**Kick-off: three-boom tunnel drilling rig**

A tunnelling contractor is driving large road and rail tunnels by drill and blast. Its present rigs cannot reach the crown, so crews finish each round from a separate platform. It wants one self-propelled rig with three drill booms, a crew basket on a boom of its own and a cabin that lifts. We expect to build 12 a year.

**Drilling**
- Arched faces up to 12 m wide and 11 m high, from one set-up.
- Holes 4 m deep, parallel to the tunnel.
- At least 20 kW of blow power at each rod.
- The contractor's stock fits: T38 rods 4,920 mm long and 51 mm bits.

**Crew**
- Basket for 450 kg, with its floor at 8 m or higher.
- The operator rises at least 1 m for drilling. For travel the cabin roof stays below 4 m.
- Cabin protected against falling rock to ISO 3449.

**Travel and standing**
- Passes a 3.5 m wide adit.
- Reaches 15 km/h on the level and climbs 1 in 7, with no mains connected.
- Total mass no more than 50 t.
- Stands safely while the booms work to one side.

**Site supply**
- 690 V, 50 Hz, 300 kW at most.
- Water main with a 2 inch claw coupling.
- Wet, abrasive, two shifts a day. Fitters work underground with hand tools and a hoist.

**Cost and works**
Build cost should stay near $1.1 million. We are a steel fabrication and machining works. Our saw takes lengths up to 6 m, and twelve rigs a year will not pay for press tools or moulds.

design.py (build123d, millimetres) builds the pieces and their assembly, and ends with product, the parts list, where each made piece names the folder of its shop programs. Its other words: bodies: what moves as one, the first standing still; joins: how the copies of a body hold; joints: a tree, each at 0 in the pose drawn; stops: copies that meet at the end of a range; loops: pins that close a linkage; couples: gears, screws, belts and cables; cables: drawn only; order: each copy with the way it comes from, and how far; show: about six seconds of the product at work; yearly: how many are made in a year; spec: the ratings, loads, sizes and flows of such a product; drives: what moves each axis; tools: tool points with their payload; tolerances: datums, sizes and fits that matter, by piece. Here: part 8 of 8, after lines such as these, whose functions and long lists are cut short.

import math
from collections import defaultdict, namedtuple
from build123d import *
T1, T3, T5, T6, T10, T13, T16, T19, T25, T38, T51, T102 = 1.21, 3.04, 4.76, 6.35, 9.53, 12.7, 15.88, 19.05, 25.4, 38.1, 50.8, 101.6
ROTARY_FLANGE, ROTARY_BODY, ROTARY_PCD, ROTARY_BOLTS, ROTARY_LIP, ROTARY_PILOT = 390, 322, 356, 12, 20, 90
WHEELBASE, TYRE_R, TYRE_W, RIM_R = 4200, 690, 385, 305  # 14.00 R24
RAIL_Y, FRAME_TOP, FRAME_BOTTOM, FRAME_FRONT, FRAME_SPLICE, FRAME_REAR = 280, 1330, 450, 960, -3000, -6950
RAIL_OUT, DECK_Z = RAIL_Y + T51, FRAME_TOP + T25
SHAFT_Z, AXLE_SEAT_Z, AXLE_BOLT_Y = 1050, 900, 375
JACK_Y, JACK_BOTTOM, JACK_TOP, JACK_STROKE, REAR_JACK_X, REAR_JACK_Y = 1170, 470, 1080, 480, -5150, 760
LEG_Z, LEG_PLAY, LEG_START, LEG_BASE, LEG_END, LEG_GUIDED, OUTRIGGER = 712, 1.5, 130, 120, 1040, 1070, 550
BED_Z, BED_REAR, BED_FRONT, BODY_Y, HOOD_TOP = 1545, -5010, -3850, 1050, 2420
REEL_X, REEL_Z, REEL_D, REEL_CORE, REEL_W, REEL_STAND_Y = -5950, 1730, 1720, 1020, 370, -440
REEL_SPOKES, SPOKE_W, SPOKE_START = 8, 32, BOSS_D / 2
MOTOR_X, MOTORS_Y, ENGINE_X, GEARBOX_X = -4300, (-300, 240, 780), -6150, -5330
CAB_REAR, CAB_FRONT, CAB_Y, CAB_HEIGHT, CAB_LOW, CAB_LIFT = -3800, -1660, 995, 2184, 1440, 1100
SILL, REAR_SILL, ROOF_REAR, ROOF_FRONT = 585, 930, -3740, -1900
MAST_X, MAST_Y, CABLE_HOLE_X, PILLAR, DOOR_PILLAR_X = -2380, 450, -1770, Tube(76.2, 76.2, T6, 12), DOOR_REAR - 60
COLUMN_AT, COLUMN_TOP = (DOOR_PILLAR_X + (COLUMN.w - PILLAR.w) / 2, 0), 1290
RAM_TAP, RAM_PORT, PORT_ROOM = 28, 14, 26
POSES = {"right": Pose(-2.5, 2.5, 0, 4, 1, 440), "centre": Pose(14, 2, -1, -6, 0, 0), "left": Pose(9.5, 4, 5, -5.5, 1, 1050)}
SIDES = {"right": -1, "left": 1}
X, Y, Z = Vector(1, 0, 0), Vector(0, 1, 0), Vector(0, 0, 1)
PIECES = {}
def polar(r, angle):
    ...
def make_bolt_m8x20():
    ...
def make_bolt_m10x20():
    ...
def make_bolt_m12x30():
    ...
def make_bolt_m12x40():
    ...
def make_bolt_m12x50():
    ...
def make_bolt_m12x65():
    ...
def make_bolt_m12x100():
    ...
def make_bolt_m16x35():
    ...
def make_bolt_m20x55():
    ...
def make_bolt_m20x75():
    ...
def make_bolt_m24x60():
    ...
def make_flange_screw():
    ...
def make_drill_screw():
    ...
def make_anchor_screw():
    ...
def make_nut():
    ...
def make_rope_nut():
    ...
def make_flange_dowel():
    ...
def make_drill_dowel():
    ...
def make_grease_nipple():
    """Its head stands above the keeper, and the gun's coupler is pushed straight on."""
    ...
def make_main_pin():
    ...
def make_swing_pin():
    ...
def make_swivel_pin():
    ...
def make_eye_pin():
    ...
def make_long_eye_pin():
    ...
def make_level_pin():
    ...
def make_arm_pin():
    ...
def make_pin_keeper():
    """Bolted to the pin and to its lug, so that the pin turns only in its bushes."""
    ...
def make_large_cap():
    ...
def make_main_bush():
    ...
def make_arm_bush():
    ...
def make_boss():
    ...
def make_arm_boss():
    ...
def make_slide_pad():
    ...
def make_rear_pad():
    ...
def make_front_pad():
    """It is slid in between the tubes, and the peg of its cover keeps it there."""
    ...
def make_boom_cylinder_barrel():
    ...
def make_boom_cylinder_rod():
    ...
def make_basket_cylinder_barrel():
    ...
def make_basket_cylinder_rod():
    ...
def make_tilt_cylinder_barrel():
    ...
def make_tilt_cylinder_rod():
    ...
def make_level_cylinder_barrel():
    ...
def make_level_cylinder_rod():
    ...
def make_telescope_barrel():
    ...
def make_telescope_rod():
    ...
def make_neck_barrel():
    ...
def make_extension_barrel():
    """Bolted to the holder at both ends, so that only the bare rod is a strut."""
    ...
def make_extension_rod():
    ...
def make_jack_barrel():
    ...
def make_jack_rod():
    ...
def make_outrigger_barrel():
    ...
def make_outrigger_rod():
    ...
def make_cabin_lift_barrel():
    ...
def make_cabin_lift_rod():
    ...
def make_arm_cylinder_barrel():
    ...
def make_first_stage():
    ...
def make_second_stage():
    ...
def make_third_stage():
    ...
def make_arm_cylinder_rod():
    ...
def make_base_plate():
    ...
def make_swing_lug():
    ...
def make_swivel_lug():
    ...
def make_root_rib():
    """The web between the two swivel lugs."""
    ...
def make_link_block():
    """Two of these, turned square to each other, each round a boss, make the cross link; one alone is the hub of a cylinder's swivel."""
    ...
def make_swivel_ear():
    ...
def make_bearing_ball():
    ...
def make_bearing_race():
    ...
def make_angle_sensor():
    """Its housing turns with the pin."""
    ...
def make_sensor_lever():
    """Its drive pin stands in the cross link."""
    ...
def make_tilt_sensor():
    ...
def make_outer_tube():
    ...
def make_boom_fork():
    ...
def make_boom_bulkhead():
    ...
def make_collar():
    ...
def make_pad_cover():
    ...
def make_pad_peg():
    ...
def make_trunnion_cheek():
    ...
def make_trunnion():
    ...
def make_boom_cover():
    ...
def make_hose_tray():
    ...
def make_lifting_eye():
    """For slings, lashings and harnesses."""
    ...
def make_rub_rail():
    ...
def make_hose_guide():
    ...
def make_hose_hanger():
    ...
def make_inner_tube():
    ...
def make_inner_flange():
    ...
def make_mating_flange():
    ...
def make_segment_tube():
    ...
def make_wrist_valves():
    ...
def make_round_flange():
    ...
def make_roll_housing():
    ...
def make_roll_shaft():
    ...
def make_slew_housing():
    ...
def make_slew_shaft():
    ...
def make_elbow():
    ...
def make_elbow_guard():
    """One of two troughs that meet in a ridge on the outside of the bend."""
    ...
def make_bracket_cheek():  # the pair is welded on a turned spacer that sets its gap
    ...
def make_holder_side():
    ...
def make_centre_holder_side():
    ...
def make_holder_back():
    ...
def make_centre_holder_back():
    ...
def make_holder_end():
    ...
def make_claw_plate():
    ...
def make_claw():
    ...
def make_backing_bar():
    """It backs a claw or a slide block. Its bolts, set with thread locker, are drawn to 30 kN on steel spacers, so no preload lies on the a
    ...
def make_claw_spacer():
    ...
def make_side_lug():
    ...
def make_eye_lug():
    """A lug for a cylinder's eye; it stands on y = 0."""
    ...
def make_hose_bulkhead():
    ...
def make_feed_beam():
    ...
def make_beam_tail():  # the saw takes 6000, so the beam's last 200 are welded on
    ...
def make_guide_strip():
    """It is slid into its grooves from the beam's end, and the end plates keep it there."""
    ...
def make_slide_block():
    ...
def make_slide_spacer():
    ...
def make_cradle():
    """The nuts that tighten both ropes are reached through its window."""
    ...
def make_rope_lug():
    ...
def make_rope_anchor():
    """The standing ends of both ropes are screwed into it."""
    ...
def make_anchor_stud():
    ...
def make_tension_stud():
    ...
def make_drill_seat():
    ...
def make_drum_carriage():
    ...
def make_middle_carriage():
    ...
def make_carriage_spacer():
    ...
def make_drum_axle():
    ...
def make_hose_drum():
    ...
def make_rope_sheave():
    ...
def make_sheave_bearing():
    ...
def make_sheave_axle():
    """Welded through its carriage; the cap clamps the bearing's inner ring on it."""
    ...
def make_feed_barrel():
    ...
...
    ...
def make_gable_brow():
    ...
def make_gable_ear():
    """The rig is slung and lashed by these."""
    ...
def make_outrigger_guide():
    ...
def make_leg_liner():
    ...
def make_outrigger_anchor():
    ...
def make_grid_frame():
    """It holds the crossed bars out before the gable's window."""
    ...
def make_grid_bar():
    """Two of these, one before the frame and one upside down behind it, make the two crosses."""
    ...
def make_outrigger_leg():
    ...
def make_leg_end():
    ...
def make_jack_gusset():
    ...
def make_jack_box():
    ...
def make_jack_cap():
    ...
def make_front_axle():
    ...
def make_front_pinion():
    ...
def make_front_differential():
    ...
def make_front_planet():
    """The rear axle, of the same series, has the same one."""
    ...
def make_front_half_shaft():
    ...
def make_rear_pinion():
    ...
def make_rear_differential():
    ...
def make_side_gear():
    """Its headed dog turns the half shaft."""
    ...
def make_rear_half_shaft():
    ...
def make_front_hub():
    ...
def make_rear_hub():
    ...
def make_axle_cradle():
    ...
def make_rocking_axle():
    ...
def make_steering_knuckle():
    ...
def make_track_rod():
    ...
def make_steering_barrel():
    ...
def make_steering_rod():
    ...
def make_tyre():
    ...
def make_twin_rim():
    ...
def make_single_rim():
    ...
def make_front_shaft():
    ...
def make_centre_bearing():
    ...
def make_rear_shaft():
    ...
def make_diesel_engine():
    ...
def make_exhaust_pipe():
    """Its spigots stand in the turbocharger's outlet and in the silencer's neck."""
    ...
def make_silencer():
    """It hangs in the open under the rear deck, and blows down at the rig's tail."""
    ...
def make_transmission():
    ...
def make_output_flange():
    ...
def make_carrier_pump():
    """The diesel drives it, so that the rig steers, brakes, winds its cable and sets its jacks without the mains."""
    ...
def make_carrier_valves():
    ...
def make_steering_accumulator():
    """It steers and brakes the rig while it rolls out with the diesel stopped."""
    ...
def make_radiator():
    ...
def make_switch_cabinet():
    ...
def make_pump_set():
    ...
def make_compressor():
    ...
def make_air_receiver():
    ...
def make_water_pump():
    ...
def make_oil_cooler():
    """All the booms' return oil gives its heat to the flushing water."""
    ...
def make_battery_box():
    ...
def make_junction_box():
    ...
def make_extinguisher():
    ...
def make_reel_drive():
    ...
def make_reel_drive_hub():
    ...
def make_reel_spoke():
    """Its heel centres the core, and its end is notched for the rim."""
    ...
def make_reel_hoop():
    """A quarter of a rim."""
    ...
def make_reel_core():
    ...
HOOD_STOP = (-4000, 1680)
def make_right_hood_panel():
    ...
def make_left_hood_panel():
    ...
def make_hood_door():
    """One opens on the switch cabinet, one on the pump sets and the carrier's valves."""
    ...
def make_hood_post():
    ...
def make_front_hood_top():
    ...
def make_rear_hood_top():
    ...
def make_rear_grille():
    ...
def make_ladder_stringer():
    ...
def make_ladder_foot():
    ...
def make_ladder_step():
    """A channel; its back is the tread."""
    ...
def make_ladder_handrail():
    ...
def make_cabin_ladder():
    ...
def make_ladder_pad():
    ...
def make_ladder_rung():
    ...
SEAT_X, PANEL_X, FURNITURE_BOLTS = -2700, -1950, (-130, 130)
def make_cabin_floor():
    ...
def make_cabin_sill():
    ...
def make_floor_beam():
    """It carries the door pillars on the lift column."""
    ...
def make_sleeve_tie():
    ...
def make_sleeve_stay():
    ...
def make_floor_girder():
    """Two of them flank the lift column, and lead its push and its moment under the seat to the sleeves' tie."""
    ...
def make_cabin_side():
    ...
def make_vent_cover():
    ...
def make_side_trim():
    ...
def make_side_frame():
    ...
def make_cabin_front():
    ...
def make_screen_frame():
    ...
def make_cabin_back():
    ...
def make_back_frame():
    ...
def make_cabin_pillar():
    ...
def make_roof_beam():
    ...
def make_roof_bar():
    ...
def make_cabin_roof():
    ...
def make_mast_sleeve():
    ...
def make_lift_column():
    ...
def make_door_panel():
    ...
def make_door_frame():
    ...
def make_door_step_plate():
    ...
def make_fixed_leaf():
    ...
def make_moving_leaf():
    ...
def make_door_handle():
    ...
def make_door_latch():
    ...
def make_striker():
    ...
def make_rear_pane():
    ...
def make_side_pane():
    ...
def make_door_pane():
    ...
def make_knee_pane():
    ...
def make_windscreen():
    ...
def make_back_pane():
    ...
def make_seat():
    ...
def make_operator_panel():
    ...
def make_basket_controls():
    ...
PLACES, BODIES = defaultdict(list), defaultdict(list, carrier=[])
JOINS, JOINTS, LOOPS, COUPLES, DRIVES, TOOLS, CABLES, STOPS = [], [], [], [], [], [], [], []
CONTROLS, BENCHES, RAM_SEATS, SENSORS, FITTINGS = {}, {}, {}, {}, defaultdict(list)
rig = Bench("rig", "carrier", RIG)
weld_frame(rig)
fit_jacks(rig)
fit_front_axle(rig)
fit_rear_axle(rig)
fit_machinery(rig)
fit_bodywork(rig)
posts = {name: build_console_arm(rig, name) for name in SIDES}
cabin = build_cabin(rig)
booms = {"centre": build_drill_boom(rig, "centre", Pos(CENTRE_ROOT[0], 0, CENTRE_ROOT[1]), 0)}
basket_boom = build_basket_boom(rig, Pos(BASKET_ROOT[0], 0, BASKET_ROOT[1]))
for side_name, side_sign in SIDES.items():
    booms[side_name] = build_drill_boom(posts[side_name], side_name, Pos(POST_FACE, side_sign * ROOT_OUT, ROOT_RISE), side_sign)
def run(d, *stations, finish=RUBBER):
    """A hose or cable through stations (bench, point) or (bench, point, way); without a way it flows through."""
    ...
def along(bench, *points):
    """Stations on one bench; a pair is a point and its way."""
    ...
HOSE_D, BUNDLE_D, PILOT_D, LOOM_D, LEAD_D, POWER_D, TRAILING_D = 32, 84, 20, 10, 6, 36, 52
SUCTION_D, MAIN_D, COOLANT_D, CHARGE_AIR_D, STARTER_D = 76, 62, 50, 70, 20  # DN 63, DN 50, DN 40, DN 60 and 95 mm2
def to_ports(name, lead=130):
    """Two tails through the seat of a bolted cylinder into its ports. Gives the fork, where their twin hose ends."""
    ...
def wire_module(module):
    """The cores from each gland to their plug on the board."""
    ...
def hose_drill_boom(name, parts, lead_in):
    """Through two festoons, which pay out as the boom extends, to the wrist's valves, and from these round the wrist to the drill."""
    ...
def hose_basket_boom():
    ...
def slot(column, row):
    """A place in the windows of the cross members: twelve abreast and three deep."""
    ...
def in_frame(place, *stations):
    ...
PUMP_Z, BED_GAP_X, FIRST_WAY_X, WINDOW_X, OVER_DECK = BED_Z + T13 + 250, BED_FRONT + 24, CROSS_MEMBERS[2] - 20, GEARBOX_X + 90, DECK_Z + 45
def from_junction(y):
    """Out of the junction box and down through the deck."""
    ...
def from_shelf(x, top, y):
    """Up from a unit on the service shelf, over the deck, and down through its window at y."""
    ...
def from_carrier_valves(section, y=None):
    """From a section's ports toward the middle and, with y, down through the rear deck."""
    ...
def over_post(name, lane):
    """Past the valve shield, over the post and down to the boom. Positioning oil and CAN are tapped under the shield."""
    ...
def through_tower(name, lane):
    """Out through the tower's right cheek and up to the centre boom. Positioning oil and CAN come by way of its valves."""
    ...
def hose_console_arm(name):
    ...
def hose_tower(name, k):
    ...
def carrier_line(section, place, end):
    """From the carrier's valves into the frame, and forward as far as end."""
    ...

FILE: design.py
def hose_jacks(name, k):
    s, leg, (way_y, way_z), (brow_x, brow_y) = SIDES[name], BENCHES[f"{name} outrigger"], NOSE_HOSE_WAY, BROW_HOSE_WAY
    nose = along(rig, (-100, s * 170, 1150), ((NOSE_WALL_X, s * way_y, way_z + 20), X), ((FRAME_FRONT - 30, s * way_y, way_z), X), ((FRAME_FRONT + T25, s * way_y, way_z - 10), X), ((brow_x, s * 230, 932), Y * s), ((brow_x, *roof_line(s * brow_y)), Y * s + Z), ((brow_x - 50, s * 520, 1040), Y * s - X / 2))
    slack = along(rig, ((FRAME_FRONT - 90, s * 680, 900), -Z), ((FRAME_FRONT - 90, s * 800, 700), Y * s), ((FRAME_FRONT - 90, s * 920, 900), Z))  # it hangs behind the beam
    run(HOSE_D - 4, *carrier_line(k, slot(3 + 2 * k, 0), -700), *nose, *slack, (leg, (-70 * s, JACK_Y - 90, JACK_TOP + 170)), to_ports(f"{name} front jack", 80))
    nose = along(rig, ((-100, s * 170, 1190), X), ((NOSE_WALL_X, s * (way_y - 30), way_z), X), ((FRAME_FRONT - 30, -s * 60, 760), X), ((JACK_X - 50, -s * 60, LEG_Z + 10), X))
    run(PILOT_D - 6, *carrier_line(2 + k, slot(3 + 2 * k, 1), -700), *nose, to_ports(leg.body, LEG_BASE))
    if s > 0:
        way = along(rig, ((REAR_JACK_X, REAR_JACK_Y, DECK_Z + 60), -Z))
    else:
        way = along(rig, ((REAR_JACK_X - 20, -300, DECK_Z + 130), -Y), ((REAR_JACK_X, -450, DECK_Z), -Z), ((REAR_JACK_X, -450, FRAME_TOP), -Z), ((REAR_JACK_X, -560, FRAME_TOP - 60), -Y), ((REAR_JACK_X, -690, FRAME_TOP - 55), -Y))
    run(PILOT_D, *from_carrier_valves(4 + 7 * k), *way, to_ports(f"{name} rear jack"))
    hole_y, hole_z = GABLE_HOLES[1]
    lamp = along(rig, (-100, s * 170, 1110), ((NOSE_WALL_X, s * way_y, way_z - 25), X), ((FRAME_FRONT - 30, s * hole_y, 933), X), ((BEAM_FACE - 30, s * hole_y, 925), X), ((GABLE_FACE - 10, s * (hole_y + 25), hole_z), X), ((GABLE_FACE + 8, s * 220, hole_z - 20), Y * s), ((GABLE_FACE + 8, s * 440, hole_z - 25), Y * s), ((GABLE_FACE + 20, s * BEAM_LAMPS[1][0], BEAM_LAMPS[1][1] + 48), -Z))
    run(LEAD_D, *from_junction(s * 10), *in_frame(slot(3 + 2 * k, 2), CABLE_HOLE_X + 270, -700), *lamp)


def hose_suction():
    """From the tank head under the cabin and the bed, inboard of the steered tyre, and up to each pump."""
    head, inlet_x, inlet_z = rig.on((*TANK_HEAD_AT, DECK_Z)), MOTOR_X + PUMP_INLET[0], BED_Z + T13 + PUMP_INLET[2]
    for (port, way), lane, y in zip(SUCTION_PORTS, UNDER_BED_Y, INLETS_Y):
        if way.Y:
            under = [((TANK_HEAD_AT[0] + port[0], lane + 240, DECK_Z + SUCTION_Z), way), ((TANK_HEAD_AT[0] + port[0] - 240, lane, DECK_Z + SUCTION_Z), -X), ((BED_GAP_X, lane, DECK_Z + 30), -X)]
        else:
            under = [((BED_GAP_X, lane + 140, DECK_Z + 35), Vector(-1, -0.55, 0.05))]
        under += [((x, lane, UNDER_BED_Z), -X) for x in (PROP_X + T25, PROP_X - 20)]
        if y:
            up = [((inlet_x + inlet_z - UNDER_BED_Z, y, UNDER_BED_Z), -X), ((inlet_x, y, inlet_z), Z)]
        else:
            up = [((BED_KNEE + 60, y, UNDER_BED_Z - 30), -X), ((GEARBOX_X + 199, y, DECK_Z + CARRIER_PUMP_Z - 30), -X)]
        run(SUCTION_D, (head, port, way), *along(rig, *under, *up))


def hose_cooler():
    """The cooled oil goes up through the deck to the return filter; the water comes through the right rail."""
    up_x, up_y = MID_WINDOW[0] + 145, slot(9, 0)[0]
    oil = [((COOLER_X - COOLER_PORT, 0, COOLER_Z + COOLER_BOSS), Z), ((up_x + 30, up_y - 20, SHAFT_Z), Vector(-0.35, 0.3, 1)), ((up_x, up_y, OVER_DECK - 195), Z), ((up_x, up_y + 195, OVER_DECK), Y)]
    run(MAIN_D, *along(rig, *oil, ((TANK_HEAD_AT[0] + 160, up_y + 400, OVER_DECK), -X)))
    outlet = [((WATER_PUMP_X, y, SHELF_TOP + WATER_AXIS), Y) for y in (UNIT_Y + WATER_OUTLET, -200)]
    run(MAIN_D, *along(rig, *outlet, *[((x, 0, COOLER_Z), X) for x in (WATER_PUMP_X + 200, COOLER_X - COOLER_HALF)]))


def hose_radiator():
    """Coolant, charge air and converter oil, each there and back."""
    deck, face = rig.on((0, 0, DECK_Z)), RADIATOR_X + 80
    for x, y, z in ((ENGINE_X - 440, 0, 790), (ENGINE_X - 480, -100, 125)):
        run(COOLANT_D, *along(deck, ((x, y, z), -X), ((face, y, z), -X)))
    run(CHARGE_AIR_D, *along(deck, ((TURBO_X + 40, TURBO_Y, MANIFOLD_Z - 95), -Z), ((face, TURBO_Y, 310), -X)))
    run(CHARGE_AIR_D, *along(deck, ((face, -380, 600), X), ((TURBO_X, -130, 600), Y)))
    for z in (55, 95):
        run(HOSE_D, *along(deck, ((GEARBOX_X - 270, -265, z), -X), ((face, -330, z), -X)))

def hose_machinery():
    # the diesel's pump, and the gear pump of the middle set while it drills, feed the carrier's valves
    pump_x, pump_z, (x, y), place = GEARBOX_X + 130, DECK_Z + CARRIER_PUMP_Z, CARRIER_VALVES_AT, slot(6, 0)
    over = along(rig, ((TANK_HEAD_AT[0] - 105, TANK_HEAD_AT[1] - 92, OVER_DECK), -Y), ((MID_DECK[0] - 30, place[0] + 150, OVER_DECK), -X), ((MID_DECK[0] - 110, place[0], FRAME_TOP - 20), -Z))
    run(HOSE_D, *over, *in_frame(place, FIRST_WAY_X + T51 + 30, -5000), *along(rig, ((pump_x, place[0], FRAME_TOP), Z), (WINDOW_X - 40, 380, DECK_Z + 90), ((x, y - 186, DECK_Z + 40), Y)))
    run(PILOT_D, *along(rig, ((x - 45, y - 186, DECK_Z + 65), -Y), ((x - 145, STORE_AT[1], DECK_Z + 65), -X), ((STORE_AT[0] + 50, STORE_AT[1], DECK_Z + 65), -X)))
    run(HOSE_D - 4, *along(rig, ((pump_x, 58, pump_z), Y), (pump_x - 60, 330, pump_z - 110), ((x + 25, y - 186, DECK_Z + 95), Y)))
    run(PILOT_D, *along(rig, ((MOTOR_X - 930, MOTORS_Y[1], PUMP_Z - 65), -Z), (x + 40, 400, DECK_Z + 170), ((x - 25, y - 186, DECK_Z + 95), Y)))
    run(LOOM_D, *from_junction(35), *in_frame(slot(6, 2), CABLE_HOLE_X - 300, -5050), *along(rig, ((WINDOW_X + 60, 60, DECK_Z), Z), (WINDOW_X, 420, DECK_Z + 50), ((x + 60, y - 165, DECK_Z + 70), -X)))

    steering = along(rig, ((-4660, 150, 1050), -Z), ((-4660, 100, 640), -Z))
    run(PILOT_D, *carrier_line(5, slot(6, 1), -4770), *steering, (BENCHES["steering cylinder barrel"], (150, 0, 34), -Z))
    for s, axle_x in ((-1, REAR_AXLE_X - 400), (1, -330)):  # brakes
        end = ((REAR_AXLE_X - 400, -120, AXLE_SEAT_Z), -Z) if s < 0 else ((-100, -200, TYRE_R + 177), -Z)
        run(RAM_PORT, *carrier_line(6, slot(4, 2), min(axle_x - 170, -700)), *along(rig, *[((-300, -200, 1130), X)] * (s > 0), end))
    run(PILOT_D, *from_carrier_valves(7), *along(rig, ((WINDOW_X, -250, DECK_Z + 170), -Y), (-5400, -520, 1640), ((REEL_X + ROTARY_BODY / 2, REEL_STAND_Y - 80, REEL_Z), -X)))
    for k, (unit, top) in enumerate(((WATER_PUMP_X, 660), (COMPRESSOR_X, 280))):
        place = slot(2, k)
        up = [(bench, at, -way) for bench, at, way in reversed(from_shelf(unit, top, place[0]))]
        run(PILOT_D, *carrier_line(8 + k, place, FRAME_SPLICE + T51 / 2), *up)
    run(HOSE_D - 8, *along(rig, ((COMPRESSOR_X, UNIT_Y - 85, SHELF_TOP + 480), Z), ((RECEIVER_X - 130, UNIT_Y, SHELF_TOP + 620), X)))  # compressor to receiver

    for k in (-1, 1):  # fuel, there and back
        (x, y), place = FUEL_HEAD_AT, slot(4 + 0.2 * k, 1)
        way = along(rig, ((x + 15 * k, y + 37, DECK_Z + 35), Y), ((CABLE_HOLE_X + 15 * k, -130, DECK_Z + 35), Y), ((CABLE_HOLE_X + 15 * k, -50, FRAME_TOP), -Z))
        engine = along(rig, ((WINDOW_X - 50, -190, FRAME_TOP), Z), ((WINDOW_X - 50, -300, 1500 + 15 * k), -Y), ((-5420, -390, 1500 + 15 * k), -X), (-5850, -330, 1560 + 15 * k), ((-6050, -170, 1650 + 15 * k), Y))
        run(RAM_PORT - 2, *way, *in_frame(place, CABLE_HOLE_X - 300, -5050), *engine)


def wire_carrier():
    reel, cabinet_front, cabinet_top = BENCHES["reel"], CABINET_X + 600, DECK_Z + 920
    wound = REEL_CORE / 2 + TRAILING_D / 2 + 2
    run(TRAILING_D, *[(reel, (*polar(wound, 45 * k), T25 + SPOKE_W + 30 + 7 * k), Vector(*polar(1, 45 * k + 90))) for k in range(45)])
    run(TRAILING_D, *along(rig, ((REEL_X, REEL_STAND_Y, REEL_Z), Y), ((REEL_X + 150, -250, REEL_Z + 160), X + Z), ((REEL_X + 330, 0, cabinet_top - 70), Y), ((REEL_X + 330, CABINET_Y - 200, cabinet_top - 50), Y)))
    for k, y in enumerate(MOTORS_Y):
        run(POWER_D, *along(rig, ((cabinet_front, CABINET_Y - 120 + 60 * k, cabinet_top - 60), X), ((MOTOR_X - 600, y + 70, PUMP_Z + 500), X), ((MOTOR_X - 120, y + 70, PUMP_Z + 280), X)))
    left, right = reversed(FITTINGS[rig.body])
    run(LEAD_D, (left, (0, 0, -24), -Z), *along(rig, ((HOOD_STOP[0] - 60, 1006, HOOD_STOP[1]), -X), ((-5460, 1006, HOOD_STOP[1]), -X), ((cabinet_front, 950, HOOD_STOP[1]), -X)))
    run(LEAD_D, (right, (0, 0, -24), -Z), *along(rig, ((HOOD_STOP[0], -980, 1800), Z), ((HOOD_STOP[0], -850, 2380), Y), ((HOOD_STOP[0], 800, 2380), Y), ((HOOD_STOP[0] - 150, 930, 2350), -X), ((cabinet_front, 950, 2200), -X)))

    # 24 V: charger, alternator and batteries meet in the junction box
    rise_x = GEARBOX_X + 10
    for s, end in ((1, [(rise_x, 330, 1540), (-5440, 480, 1600), ((cabinet_front, 660, 1600), -X)]), (-1, [((rise_x, -300, 1460), -Y), ((-5420, -370, 1460), -X), (-5790, -310, 1500), ((-5900, -170, 1550), Y)])):
        window = along(rig, ((rise_x, s * 195, FRAME_TOP - 20), Z), ((rise_x, s * 195, DECK_Z + 40), Z), *end)
        run(PILOT_D - 4, *from_junction(s * 25), *in_frame(slot(5.5 + 2 * s, 2.5), CABLE_HOLE_X - 300, -5150), *window)
    run(LEAD_D, *along(rig, ((*CARRIER_SENSOR, DECK_Z + 36), Z), ((JUNCTION_X - JUNCTION_HALF, 0, DECK_Z + 55), X)))
    run(LEAD_D, *along(rig, ((FUEL_HEAD_AT[0] - 40, FUEL_HEAD_AT[1], DECK_Z + 35), -X), ((JUNCTION_X + 80, -160, DECK_Z + 45), Y)))
    run(LEAD_D, *along(rig, ((TANK_HEAD_AT[0] + 160, TANK_HEAD_AT[1] + 80, OVER_DECK), X), ((-2900, TANK_HEAD_AT[1] + 80, OVER_DECK), X), ((-2550, 300, OVER_DECK), X), ((JUNCTION_X - JUNCTION_HALF, 120, OVER_DECK), X)))
    x, top = BATTERY_X, SHELF_TOP + 520
    run(PILOT_D - 4, *along(rig, ((x + 20, UNIT_Y, top), Z), ((x + 20, UNIT_Y, FRAME_TOP), Z), ((x + 150, UNIT_Y + 30, DECK_Z + 50), X), ((JUNCTION_X - 80, -160, DECK_Z + 45), Y)))
    for k in (0, 1):  # the starter's two cables come straight from the batteries
        y, lane, low, z = UNIT_Y + 12 - 24 * k, 120 + 24 * k, DECK_Z + 14, slot(0, 3.3)[1]
        over = along(rig, ((x - 10, y, top), Z), ((x - 10, y, FRAME_TOP), Z), ((x - 80, y, OVER_DECK), -X), ((x - 160 - 24 * k, UNIT_Y + 110, low + 15), Y), ((x - 160 - 24 * k, -220, low), Y), ((MID_WINDOW[1] - 20, -lane, low), -X), ((MID_WINDOW[1] - 160, -lane, z + 110), -Z))
        starter = Vector(STARTER_AT) + Vector(-50 - 40 * k, 55, DECK_Z)
        rise = along(rig, ((WINDOW_X - 30, lane, FRAME_TOP), Z), ((WINDOW_X - 30, lane + 90, starter.Z - 60), Y + Z), ((GEARBOX_X - 50, 320, starter.Z + 24 * k), -X), ((starter.X + 70, 320, starter.Z + 24 * k), -X), (starter, -Y))
        run(STARTER_D, *over, *in_frame((-lane, z), MID_WINDOW[0] + 30, FIRST_WAY_X), *in_frame((lane, z), CROSS_MEMBERS[1] + 100, -5100), *rise)

    # CAN and the stop loop to the controllers of gearbox and diesel, and to the switch cabinet
    gearbox = [((GEARBOX_X + 20, -150, DECK_Z + 520), Z), ((GEARBOX_X - 70, -60, DECK_Z + 640), -X)]
    diesel = [((GEARBOX_X + 10, -250, DECK_Z + 250), Z - Y), ((GEARBOX_X - 40, -320, DECK_Z + 320), -X), ((GEARBOX_X - 400, -300, DECK_Z + 340), -X), ((REEL_X, -200, DECK_Z + 400), -X), ((ENGINE_X + 50, -190, DECK_Z + 400), -X)]
    cabinet = [((rise_x + 20, 330, DECK_Z + 130), Y), (-5440, 520, DECK_Z + 190), ((cabinet_front, 700, DECK_Z + 200), -X)]
    for y, column, end in ((-5, 1.5, gearbox), (-15, 1.1, diesel), (45, 10.4, cabinet)):
        place = slot(column, 2.7)
        run(LOOM_D, *from_junction(y), *in_frame(place, CABLE_HOLE_X - 300, -5150), (rig, (rise_x + 25, place[0], DECK_Z), Z), *along(rig, *end))

    # the cabin's loom and the hose of its lift hang slack when it is down
    through_floor = [along(cabin, ((CABLE_HOLE_X + x, 0, -100), Z), ((CABLE_HOLE_X + x, 0, 60), Z)) for x in (-20, 15)]
    run(PILOT_D - 4, (rig, (JUNCTION_X + JUNCTION_HALF, -40, DECK_Z + 30), X), *through_floor[0], (cabin, (PANEL_X + 80, 0, 300), -X))
    to_column = along(cabin, ((CABLE_HOLE_X, 140, 260), Y), ((-2050, 230, 130), -X), ((-2850, 230, 130), -X), ((COLUMN_AT[0], 230, 400), Z), ((COLUMN_AT[0], 230, COLUMN_TOP + 130), Z), ((COLUMN_AT[0], 115, COLUMN_TOP + 245), -Y))
    run(HOSE_D - 8, *carrier_line(10, slot(4, 0), CABLE_HOLE_X - 250), (rig, (CABLE_HOLE_X + 45, 0, DECK_Z), Z), *through_floor[1], *to_column, to_ports("cabin lift"))
    lamps = FITTINGS[cabin.body]
    run(LEAD_D, *along(cabin, ((PANEL_X, -170, 60), -Y), ((CAB_FRONT - 60, -850, 60), -Y), ((CAB_FRONT - 30, -950, 200), Z), ((CAB_FRONT - 30, -950, SILL), Z), ((ROOF_FRONT - 20, -950, CAB_HEIGHT - 200), Z)), (lamps[0], (0, 0, -24), Z))
    for lamp, next_lamp in zip(lamps, lamps[1:]):
        run(LEAD_D, (lamp, (0, 0, -24), -Z), (next_lamp, (0, 0, -24), Z))


hose_suction()
hose_cooler()
hose_radiator()
hose_machinery()
wire_carrier()
for side_number, side_name in enumerate(SIDES):
    hose_console_arm(side_name)
    hose_jacks(side_name, side_number)
for tower_lane, boom_name in enumerate(("centre", "basket")):
    hose_tower(boom_name, tower_lane)
for _, valve_module_bench in CONTROLS.values():
    wire_module(valve_module_bench)
hose_basket_boom()
for boom_name, boom_parts in booms.items():
    hose_drill_boom(boom_name, boom_parts, over_post if boom_name in SIDES else through_tower)

AIMED = {"right arm": -14, "right swing": -9, "right lift": 8, "right telescope": 1400, "right roll": 25, "right feed swing": 6, "right tilt": -5}
AIMED |= {"left arm": 16, "left swing": 5, "left lift": 6, "left telescope": 1000, "left roll": -25, "left feed swing": -6, "left tilt": -5}
AIMED |= {"centre swing": -14, "centre lift": -8, "centre telescope": 1300, "centre roll": 15, "centre feed swing": 6, "centre tilt": 5}
AIMED |= {"basket swing": -4, "basket lift": 8, "basket level": 8, "basket telescope": 1300, "cabin lift": -300}
SHOW = [
    {"move": AIMED, "seconds": 2},
    {"move": {f"{name} extension": 700 for name in POSES}, "seconds": 0.7},
    {"move": {f"{name} {axis}": to for name in POSES for axis, to in (("drill travel", 4200), ("rotation", 1440))}, "seconds": 2.2, "steady": True},
    {"move": {f"{name} {axis}": 0 for name in POSES for axis in ("drill travel", "extension")}, "seconds": 1.1},
]


def copies(make):
    piece = make()
    return [place * piece for place in PLACES[make]]


if __name__ == "__main__":
    assembly = Compound(children=[
        *copies(make_bolt_m8x20),  # Bolt m8x20
        *copies(make_bolt_m10x20),  # Bolt m10x20
        *copies(make_bolt_m12x30),  # Bolt m12x30
        *copies(make_bolt_m12x40),  # Bolt m12x40
        *copies(make_bolt_m12x50),  # Bolt m12x50
        *copies(make_bolt_m12x65),  # Bolt m12x65
        *copies(make_bolt_m12x100),  # Bolt m12x100
        *copies(make_bolt_m16x35),  # Bolt m16x35
        *copies(make_bolt_m20x55),  # Bolt m20x55
        *copies(make_bolt_m20x75),  # Bolt m20x75
        *copies(make_bolt_m24x60),  # Bolt m24x60
        *copies(make_flange_screw),  # Flange screw
        *copies(make_drill_screw),  # Drill screw
        *copies(make_anchor_screw),  # Anchor screw
        *copies(make_nut),  # Nut
        *copies(make_rope_nut),  # Rope nut
        *copies(make_flange_dowel),  # Flange dowel
        *copies(make_drill_dowel),  # Drill dowel
        *copies(make_grease_nipple),  # Grease nipple
        *copies(make_main_pin),  # Main pin
        *copies(make_swing_pin),  # Swing pin
        *copies(make_swivel_pin),  # Swivel pin
        *copies(make_eye_pin),  # Eye pin
        *copies(make_long_eye_pin),  # Long eye pin
        *copies(make_level_pin),  # Level pin
        *copies(make_arm_pin),  # Arm pin
        *copies(make_pin_keeper),  # Pin keeper
        *copies(make_large_cap),  # Large cap
        *copies(make_main_bush),  # Main bush
        *copies(make_arm_bush),  # Arm bush
        *copies(make_boss),  # Boss
        *copies(make_arm_boss),  # Arm boss
        *copies(make_slide_pad),  # Slide pad
        *copies(make_rear_pad),  # Rear pad
        *copies(make_front_pad),  # Front pad
        *copies(make_boom_cylinder_barrel),  # Boom cylinder barrel
        *copies(make_boom_cylinder_rod),  # Boom cylinder rod
        *copies(make_basket_cylinder_barrel),  # Basket cylinder barrel
        *copies(make_basket_cylinder_rod),  # Basket cylinder rod
        *copies(make_tilt_cylinder_barrel),  # Tilt cylinder barrel
        *copies(make_tilt_cylinder_rod),  # Tilt cylinder rod
        *copies(make_level_cylinder_barrel),  # Level cylinder barrel
        *copies(make_level_cylinder_rod),  # Level cylinder rod
        *copies(make_telescope_barrel),  # Telescope barrel
        *copies(make_telescope_rod),  # Telescope rod
        *copies(make_neck_barrel),  # Neck barrel
        *copies(make_extension_barrel),  # Extension barrel
        *copies(make_extension_rod),  # Extension rod
        *copies(make_jack_barrel),  # Jack barrel
        *copies(make_jack_rod),  # Jack rod
        *copies(make_outrigger_barrel),  # Outrigger barrel
        *copies(make_outrigger_rod),  # Outrigger rod
        *copies(make_cabin_lift_barrel),  # Cabin lift barrel
        *copies(make_cabin_lift_rod),  # Cabin lift rod
        *copies(make_arm_cylinder_barrel),  # Arm cylinder barrel
        *copies(make_first_stage),  # First stage
        *copies(make_second_stage),  # Second stage
        *copies(make_third_stage),  # Third stage
        *copies(make_arm_cylinder_rod),  # Arm cylinder rod
        *copies(make_base_plate),  # Base plate
        *copies(make_swing_lug),  # Swing lug
        *copies(make_swivel_lug),  # Swivel lug
        *copies(make_root_rib),  # Root rib
        *copies(make_link_block),  # Link block
        *copies(make_swivel_ear),  # Swivel ear
        *copies(make_bearing_ball),  # Bearing ball
        *copies(make_bearing_race),  # Bearing race
        *copies(make_angle_sensor),  # Angle sensor
        *copies(make_sensor_lever),  # Sensor lever
        *copies(make_tilt_sensor),  # Tilt sensor
        *copies(make_outer_tube),  # Outer tube
        *copies(make_boom_fork),  # Boom fork
        *copies(make_boom_bulkhead),  # Boom bulkhead
        *copies(make_collar),  # Collar
        *copies(make_pad_cover),  # Pad cover
        *copies(make_pad_peg),  # Pad peg
        *copies(make_trunnion_cheek),  # Trunnion cheek
        *copies(make_trunnion),  # Trunnion
        *copies(make_boom_cover),  # Boom cover
        *copies(make_hose_tray),  # Hose tray
        *copies(make_lifting_eye),  # Lifting eye
        *copies(make_rub_rail),  # Rub rail
        *copies(make_hose_guide),  # Hose guide
        *copies(make_hose_hanger),  # Hose hanger
        *copies(make_inner_tube),  # Inner tube
        *copies(make_inner_flange),  # Inner flange
        *copies(make_mating_flange),  # Mating flange
        *copies(make_segment_tube),  # Segment tube
        *copies(make_wrist_valves),  # Wrist valves
        *copies(make_round_flange),  # Round flange
        *copies(make_roll_housing),  # Roll housing
        *copies(make_roll_shaft),  # Roll shaft
        *copies(make_slew_housing),  # Slew housing
        *copies(make_slew_shaft),  # Slew shaft
        *copies(make_elbow),  # Elbow
        *copies(make_elbow_guard),  # Elbow guard
        *copies(make_bracket_cheek),  # Bracket cheek
        *copies(make_holder_side),  # Holder side
        *copies(make_centre_holder_side),  # Centre holder side
        *copies(make_holder_back),  # Holder back
        *copies(make_centre_holder_back),  # Centre holder back
        *copies(make_holder_end),  # Holder end
        *copies(make_claw_plate),  # Claw plate
        *copies(make_claw),  # Claw
        *copies(make_backing_bar),  # Backing bar
        *copies(make_claw_spacer),  # Claw spacer
        *copies(make_side_lug),  # Side lug
        *copies(make_eye_lug),  # Eye lug
        *copies(make_hose_bulkhead),  # Hose bulkhead
        *copies(make_feed_beam),  # Feed beam
        *copies(make_beam_tail),  # Beam tail
        *copies(make_guide_strip),  # Guide strip
        *copies(make_slide_block),  # Slide block
        *copies(make_slide_spacer),  # Slide spacer
        *copies(make_cradle),  # Cradle
        *copies(make_rope_lug),  # Rope lug
        *copies(make_rope_anchor),  # Rope anchor
        *copies(make_anchor_stud),  # Anchor stud
        *copies(make_tension_stud),  # Tension stud
        *copies(make_drill_seat),  # Drill seat
        *copies(make_drum_carriage),  # Drum carriage
        *copies(make_middle_carriage),  # Middle carriage
        *copies(make_carriage_spacer),  # Carriage spacer
        *copies(make_drum_axle),  # Drum axle
        *copies(make_hose_drum),  # Hose drum
        *copies(make_rope_sheave),  # Rope sheave
        *copies(make_sheave_bearing),  # Sheave bearing
        *copies(make_sheave_axle),  # Sheave axle
        *copies(make_feed_barrel),  # Feed barrel
        *copies(make_feed_rod),  # Feed rod
        *copies(make_push_bar),  # Push bar
        *copies(make_push_flange),  # Push flange
        *copies(make_push_web),  # Push web
        *copies(make_middle_guide),  # Middle guide
        *copies(make_guide_bush),  # Guide bush
        *copies(make_rear_plate),  # Rear plate
        *copies(make_nose_plate),  # Nose plate
        *copies(make_centraliser),  # Centraliser
        *copies(make_nose_cheek),  # Nose cheek
        *copies(make_nose_chin),  # Nose chin
        *copies(make_nose_guard),  # Nose guard
        *copies(make_pad_plate),  # Pad plate
        *copies(make_feed_dowel),  # Feed dowel
        *copies(make_pull_base),  # Pull base
        *copies(make_pull_bracket),  # Pull bracket
        *copies(make_pull_gusset),  # Pull gusset
        *copies(make_hose_shelf),  # Hose shelf
        *copies(make_hose_fender),  # Hose fender
        *copies(make_fender_foot),  # Fender foot
        *copies(make_back_head),  # Back head
        *copies(make_valve_housing),  # Valve housing
        *copies(make_percussion_cylinder),  # Percussion cylinder
        *copies(make_piston_guide),  # Piston guide
        *copies(make_tail_guide),  # Tail guide
        *copies(make_impact_piston),  # Impact piston
        *copies(make_barrel_ring),  # Barrel ring
        *copies(make_gallery_ring),  # Gallery ring
        *copies(make_piston_seal),  # Piston seal
        *copies(make_cup_seal),  # Cup seal
        *copies(make_gallery_plug),  # Gallery plug
        *copies(make_port_plug),  # Port plug
        *copies(make_gear_housing),  # Gear housing
        *copies(make_gear_cover),  # Gear cover
        *copies(make_stop_ring),  # Stop ring
        *copies(make_journal_bush),  # Journal bush
        *copies(make_thrust_bearing),  # Thrust bearing
        *copies(make_recoil_ring),  # Recoil ring
        *copies(make_backing_washer),  # Backing washer
        *copies(make_flushing_head),  # Flushing head
        *copies(make_shank_bush),  # Shank bush
        *copies(make_driver_gear),  # Driver gear
        *copies(make_pinion),  # Pinion
        *copies(make_rotation_motor),  # Rotation motor
        *copies(make_motor_shaft),  # Motor shaft
        *copies(make_accumulator),  # Accumulator
        *copies(make_hose_fitting),  # Hose fitting
        *copies(make_valve_sleeve),  # Valve sleeve
        *copies(make_valve_spool),  # Valve spool
        *copies(make_spool_guide),  # Spool guide
        *copies(make_side_bolt),  # Side bolt
        *copies(make_shank_adapter),  # Shank adapter
        *copies(make_coupling),  # Coupling
        *copies(make_drill_rod),  # Drill rod
        *copies(make_drill_bit),  # Drill bit
        *copies(make_basket_tube),  # Basket tube
        *copies(make_tube_doubler),  # Tube doubler
        *copies(make_basket_fork),  # Basket fork
        *copies(make_basket_keel),  # Basket keel
        *copies(make_basket_trunnion),  # Basket trunnion
        *copies(make_basket_collar),  # Basket collar
        *copies(make_neck_cover),  # Neck cover
        *copies(make_neck_tube),  # Neck tube
        *copies(make_neck_end),  # Neck end
        *copies(make_tip_cheek),  # Tip cheek
        *copies(make_head_cheek),  # Head cheek
        *copies(make_basket_carrier),  # Basket carrier
        *copies(make_basket_floor),  # Basket floor
        *copies(make_floor_mesh),  # Floor mesh
        *copies(make_floor_tube),  # Floor tube
        *copies(make_floor_stringer),  # Floor stringer
        *copies(make_floor_bearer),  # Floor bearer
        *copies(make_basket_skirt),  # Basket skirt
        *copies(make_basket_back),  # Basket back
        *copies(make_top_rail),  # Top rail
        *copies(make_knee_rail),  # Knee rail
        *copies(make_rail_saddle),  # Rail saddle
        *copies(make_rail_post),  # Rail post
        *copies(make_back_rail),  # Back rail
        *copies(make_drop_bar),  # Drop bar
        *copies(make_bar_sleeve),  # Bar sleeve
        *copies(make_jib_post),  # Jib post
        *copies(make_jib_arm),  # Jib arm
        *copies(make_jib_cover),  # Jib cover
        *copies(make_pivot_eye),  # Pivot eye
        *copies(make_tower_plate),  # Tower plate
        *copies(make_tower_wall),  # Tower wall
        *copies(make_tower_roof),  # Tower roof
        *copies(make_tower_cheek),  # Tower cheek
        *copies(make_tower_face),  # Tower face
        *copies(make_arm_side),  # Arm side
        *copies(make_arm_web),  # Arm web
        *copies(make_arm_tube),  # Arm tube
        *copies(make_link_bar),  # Link bar
        *copies(make_knee_cheek),  # Knee cheek
        *copies(make_knee_shell),  # Knee shell
        *copies(make_knee_cap),  # Knee cap
        *copies(make_knee_deck),  # Knee deck
        *copies(make_knee_neck),  # Knee neck
        *copies(make_right_post),  # Right post
        *copies(make_left_post),  # Left post
        *copies(make_post_front),  # Post front
        *copies(make_post_inner_web),  # Post inner web
        *copies(make_post_web),  # Post web
        *copies(make_post_strap),  # Post strap
        *copies(make_post_back),  # Post back
        *copies(make_valve_shield),  # Valve shield
        *copies(make_shield_cheek),  # Shield cheek
        *copies(make_lamp_stalk),  # Lamp stalk
        *copies(make_lamp_hood),  # Lamp hood
        *copies(make_lamp_cheek),  # Lamp cheek

        *copies(make_pin_guard),  # Pin guard
        *copies(make_work_lamp),  # Work lamp
        *copies(make_post_lamp),  # Post lamp
        *copies(make_stop_button),  # Stop button
        *copies(make_valve_block),  # Valve block
        *copies(make_module_case),  # Module case
        *copies(make_module_lid),  # Module lid
        *copies(make_lid_gasket),  # Lid gasket
        *copies(make_valve_board),  # Valve board
        *copies(make_lid_screw),  # Lid screw
        *copies(make_cable_gland),  # Cable gland
        *copies(make_front_rail),  # Front rail
        *copies(make_rail_doubler),  # Rail doubler
        *copies(make_rear_rail),  # Rear rail
        *copies(make_right_rear_rail),  # Right rear rail
        *copies(make_cross_member),  # Cross member
        *copies(make_bearing_seat),  # Bearing seat
        *copies(make_belly_plate),  # Belly plate
        *copies(make_cooler_tray),  # Cooler tray
        *copies(make_axle_seat),  # Axle seat
        *copies(make_front_axle_seat),  # Front axle seat
        *copies(make_axle_stop),  # Axle stop
        *copies(make_nose_deck),  # Nose deck
        *copies(make_nose_floor),  # Nose floor
        *copies(make_middle_deck),  # Middle deck
        *copies(make_rear_deck),  # Rear deck
        *copies(make_pump_bed),  # Pump bed
        *copies(make_bed_prop),  # Bed prop
        *copies(make_right_skirt),  # Right skirt
        *copies(make_left_skirt),  # Left skirt
        *copies(make_bumper),  # Bumper
        *copies(make_reel_stand),  # Reel stand
        *copies(make_oil_tank),  # Oil tank
        *copies(make_fuel_tank),  # Fuel tank
        *copies(make_tank_end),  # Tank end
        *copies(make_filler_neck),  # Filler neck
        *copies(make_drain_plug),  # Drain plug
        *copies(make_sight_glass),  # Sight glass
        *copies(make_tank_head),  # Tank head
        *copies(make_fuel_head),  # Fuel head
        *copies(make_service_shelf),  # Service shelf
        *copies(make_service_cover),  # Service cover
        *copies(make_cover_lug),  # Cover lug
        *copies(make_mudguard),  # Mudguard
        *copies(make_mudguard_web),  # Mudguard web
        *copies(make_cylinder_foot),  # Cylinder foot
        *copies(make_mast),  # Mast
        *copies(make_outrigger_plate),  # Outrigger plate
        *copies(make_outrigger_cheek),  # Outrigger cheek
        *copies(make_gable_flank),  # Gable flank
        *copies(make_gable),  # Gable
        *copies(make_gable_brow),  # Gable brow
        *copies(make_gable_ear),  # Gable ear
        *copies(make_outrigger_guide),  # Outrigger guide
        *copies(make_leg_liner),  # Leg liner
        *copies(make_outrigger_anchor),  # Outrigger anchor
        *copies(make_grid_frame),  # Grid frame
        *copies(make_grid_bar),  # Grid bar
        *copies(make_outrigger_leg),  # Outrigger leg
        *copies(make_leg_end),  # Leg end
        *copies(make_jack_gusset),  # Jack gusset
        *copies(make_jack_box),  # Jack box
        *copies(make_jack_cap),  # Jack cap
        *copies(make_front_axle),  # Front axle
        *copies(make_front_pinion),  # Front pinion
        *copies(make_front_differential),  # Front differential
        *copies(make_front_planet),  # Front planet
        *copies(make_front_half_shaft),  # Front half shaft
        *copies(make_rear_pinion),  # Rear pinion
        *copies(make_rear_differential),  # Rear differential
        *copies(make_side_gear),  # Side gear
        *copies(make_rear_half_shaft),  # Rear half shaft
        *copies(make_front_hub),  # Front hub
        *copies(make_rear_hub),  # Rear hub
        *copies(make_axle_cradle),  # Axle cradle
        *copies(make_rocking_axle),  # Rocking axle
        *copies(make_steering_knuckle),  # Steering knuckle
        *copies(make_track_rod),  # Track rod
        *copies(make_steering_barrel),  # Steering barrel
        *copies(make_steering_rod),  # Steering rod
        *copies(make_tyre),  # Tyre
        *copies(make_twin_rim),  # Twin rim
        *copies(make_single_rim),  # Single rim
        *copies(make_front_shaft),  # Front shaft
        *copies(make_centre_bearing),  # Centre bearing
        *copies(make_rear_shaft),  # Rear shaft
        *copies(make_diesel_engine),  # Diesel engine
        *copies(make_exhaust_pipe),  # Exhaust pipe
        *copies(make_silencer),  # Silencer
        *copies(make_transmission),  # Transmission
        *copies(make_output_flange),  # Output flange
        *copies(make_carrier_pump),  # Carrier pump
        *copies(make_carrier_valves),  # Carrier valves
        *copies(make_steering_accumulator),  # Steering accumulator
        *copies(make_radiator),  # Radiator
        *copies(make_switch_cabinet),  # Switch cabinet
        *copies(make_pump_set),  # Pump set
        *copies(make_compressor),  # Compressor
        *copies(make_air_receiver),  # Air receiver
        *copies(make_water_pump),  # Water pump
        *copies(make_oil_cooler),  # Oil cooler
        *copies(make_battery_box),  # Battery box
        *copies(make_junction_box),  # Junction box
        *copies(make_extinguisher),  # Extinguisher
        *copies(make_reel_drive),  # Reel drive
        *copies(make_reel_drive_hub),  # Reel drive hub
        *copies(make_reel_spoke),  # Reel spoke
        *copies(make_reel_hoop),  # Reel hoop
        *copies(make_reel_core),  # Reel core
        *copies(make_right_hood_panel),  # Right hood panel
        *copies(make_left_hood_panel),  # Left hood panel
        *copies(make_hood_door),  # Hood door
        *copies(make_hood_post),  # Hood post
        *copies(make_front_hood_top),  # Front hood top
        *copies(make_rear_hood_top),  # Rear hood top
        *copies(make_rear_grille),  # Rear grille
        *copies(make_ladder_stringer),  # Ladder stringer
        *copies(make_ladder_foot),  # Ladder foot
        *copies(make_ladder_step),  # Ladder step
        *copies(make_ladder_handrail),  # Ladder handrail
        *copies(make_cabin_ladder),  # Cabin ladder
        *copies(make_ladder_pad),  # Ladder pad
        *copies(make_ladder_rung),  # Ladder rung
        *copies(make_cabin_floor),  # Cabin floor
        *copies(make_cabin_sill),  # Cabin sill
        *copies(make_floor_beam),  # Floor beam
        *copies(make_sleeve_tie),  # Sleeve tie
        *copies(make_sleeve_stay),  # Sleeve stay
        *copies(make_floor_girder),  # Floor girder
        *copies(make_cabin_side),  # Cabin side
        *copies(make_vent_cover),  # Vent cover
        *copies(make_side_trim),  # Side trim
        *copies(make_side_frame),  # Side frame
        *copies(make_cabin_front),  # Cabin front
        *copies(make_screen_frame),  # Screen frame
        *copies(make_cabin_back),  # Cabin back
        *copies(make_back_frame),  # Back frame
        *copies(make_cabin_pillar),  # Cabin pillar
        *copies(make_roof_beam),  # Roof beam
        *copies(make_roof_bar),  # Roof bar
        *copies(make_cabin_roof),  # Cabin roof
        *copies(make_mast_sleeve),  # Mast sleeve
        *copies(make_lift_column),  # Lift column
        *copies(make_door_panel),  # Door panel
        *copies(make_door_frame),  # Door frame
        *copies(make_door_step_plate),  # Door step plate
        *copies(make_fixed_leaf),  # Fixed leaf
        *copies(make_moving_leaf),  # Moving leaf
        *copies(make_door_handle),  # Door handle
        *copies(make_door_latch),  # Door latch
        *copies(make_striker),  # Striker
        *copies(make_rear_pane),  # Rear pane
        *copies(make_side_pane),  # Side pane
        *copies(make_door_pane),  # Door pane
        *copies(make_knee_pane),  # Knee pane
        *copies(make_windscreen),  # Windscreen
        *copies(make_back_pane),  # Back pane
        *copies(make_seat),  # Seat
        *copies(make_operator_panel),  # Operator panel
        *copies(make_basket_controls),  # Basket controls
    ])

product = {
    "name": "Three-boom high-reach tunnel drill jumbo",
    "yearly": 12,

    "pieces": PIECES,
    "bodies": BODIES,
    "joins": JOINS,
    "joints": JOINTS,
    "stops": STOPS,
    "loops": LOOPS,
    "couples": COUPLES,
    "drives": DRIVES,
    "tools": TOOLS,
    # 690 V 50 Hz, 300 A: trailing cable, reel slip rings, main breaker and earth-fault relay in the switch cabinet; from its three
    #   star-delta starters a 4 x 35 mm2 cable to each 95 kW pump set (98 A).
    # Oil, 250 bar: each pump draws through its own DN 63 pipe and hose (183 l/min, 1.2 m/s at most). Each pump set gives one drill boom percussion
    #   (230 bar), rotation and positioning oil; the middle one also feeds the basket boom. The booms' oil returns through the oil cooler and the
    #   filter in the tank head. Every cylinder, rotary unit and motor has a valve section, and is held by its counterbalance valve.
    #   Root blocks, 8 sections: both tripod cylinders, telescope, and the console arm or the basket's level cylinder.
    #   Wrist blocks, 7 sections: roll, feed swing, tilt, extension, feed, rotation, percussion; and a valve each for water and air.
    #   Carrier block, 12 sections: four jacks, two outriggers, steering, brakes, cabin lift, reel, compressor, water pump. The diesel's pump
    #   feeds it when the rig travels, and through check valves the positioning lines too; the middle set's gear pump feeds it on the mains.
    #   It keeps the steering accumulator charged.
    # Water, 15 bar: inlet coupling, booster pump, oil cooler, wrist block, flushing head, rod, bit; 80 kW warm 200 l/min by 6 K.
    # Air, 9 bar: compressor, receiver, wrist block, gear housing.
    # Diesel: manifold, turbocharger, down pipe, purifier and silencer, tail pipe; coolant, charge air and converter oil pass through the radiator.
    # 24 V, 100 A: transformer and charger in the cabinet, alternator and batteries meet in the junction box. Its fuses: 10 A for each boom, the carrier
    #   block, steering and brakes, each of the power pack's controllers and the panel; 15 A for the four roof lamps (11.7 A), 10 A for the two beam
    #   lamps and 10 A for the two post lamps (5.8 A a pair). The starter (400 A) has its own two 95 mm2 cables from the battery box's isolator.
    # Valve modules: sixteen low-side transistors switch a root block's sixteen pilot solenoids (0.2 A each); the other blocks have their own drivers.
    #   A wrist block takes its 3 A from its boom's module, on a core of its own that lies behind the stop loop.
    # CAN: operator's panel (master), the controllers of diesel and gearbox (throttle, start, stop, gear), switch cabinet, four valve modules, three
    #   wrist blocks, carrier block, basket controls, and the angle, inclination and stroke sensors, which take 24 V from the same loom.
    #   The master keeps the booms apart and the basket level. It must also keep the booms within the tipping limits, which are still to be worked out and set.
    #   It stops the booms when a jack's pressure sensor shows that it unloads, but lets them be drawn in; and it lets a drill run forward only while
    #   the pressure switch of its extension is closed short of full stroke. The leads of these sensors and switches lie with their cylinders' hoses,
    #   and end at the drivers of the carrier block and the wrist blocks.
    # Stop loop: the buttons on hood, panel and basket lie in series with the stop relay. It drops the pump starters, the working solenoids' supply,
    #   the diesel's fuel valve, the gearbox's clutch valves (neutral) and the parking brake's valve, so that springs brake both axles.
    #   Steering and service brakes keep their current ahead of the relay, and their oil from the accumulator.
    "cables": CABLES,
    "tolerances": {"together": [["Mating flange", "Inner flange"], ["Base plate", "Tower face"], ["Base plate", "Post front"]]},  # their dowel holes are reamed as a pair
    "order": rig.steps,
    "show": SHOW,
    "spec": {"grams": 44_000_000, "volts": 690, "watts": 287_000},
}
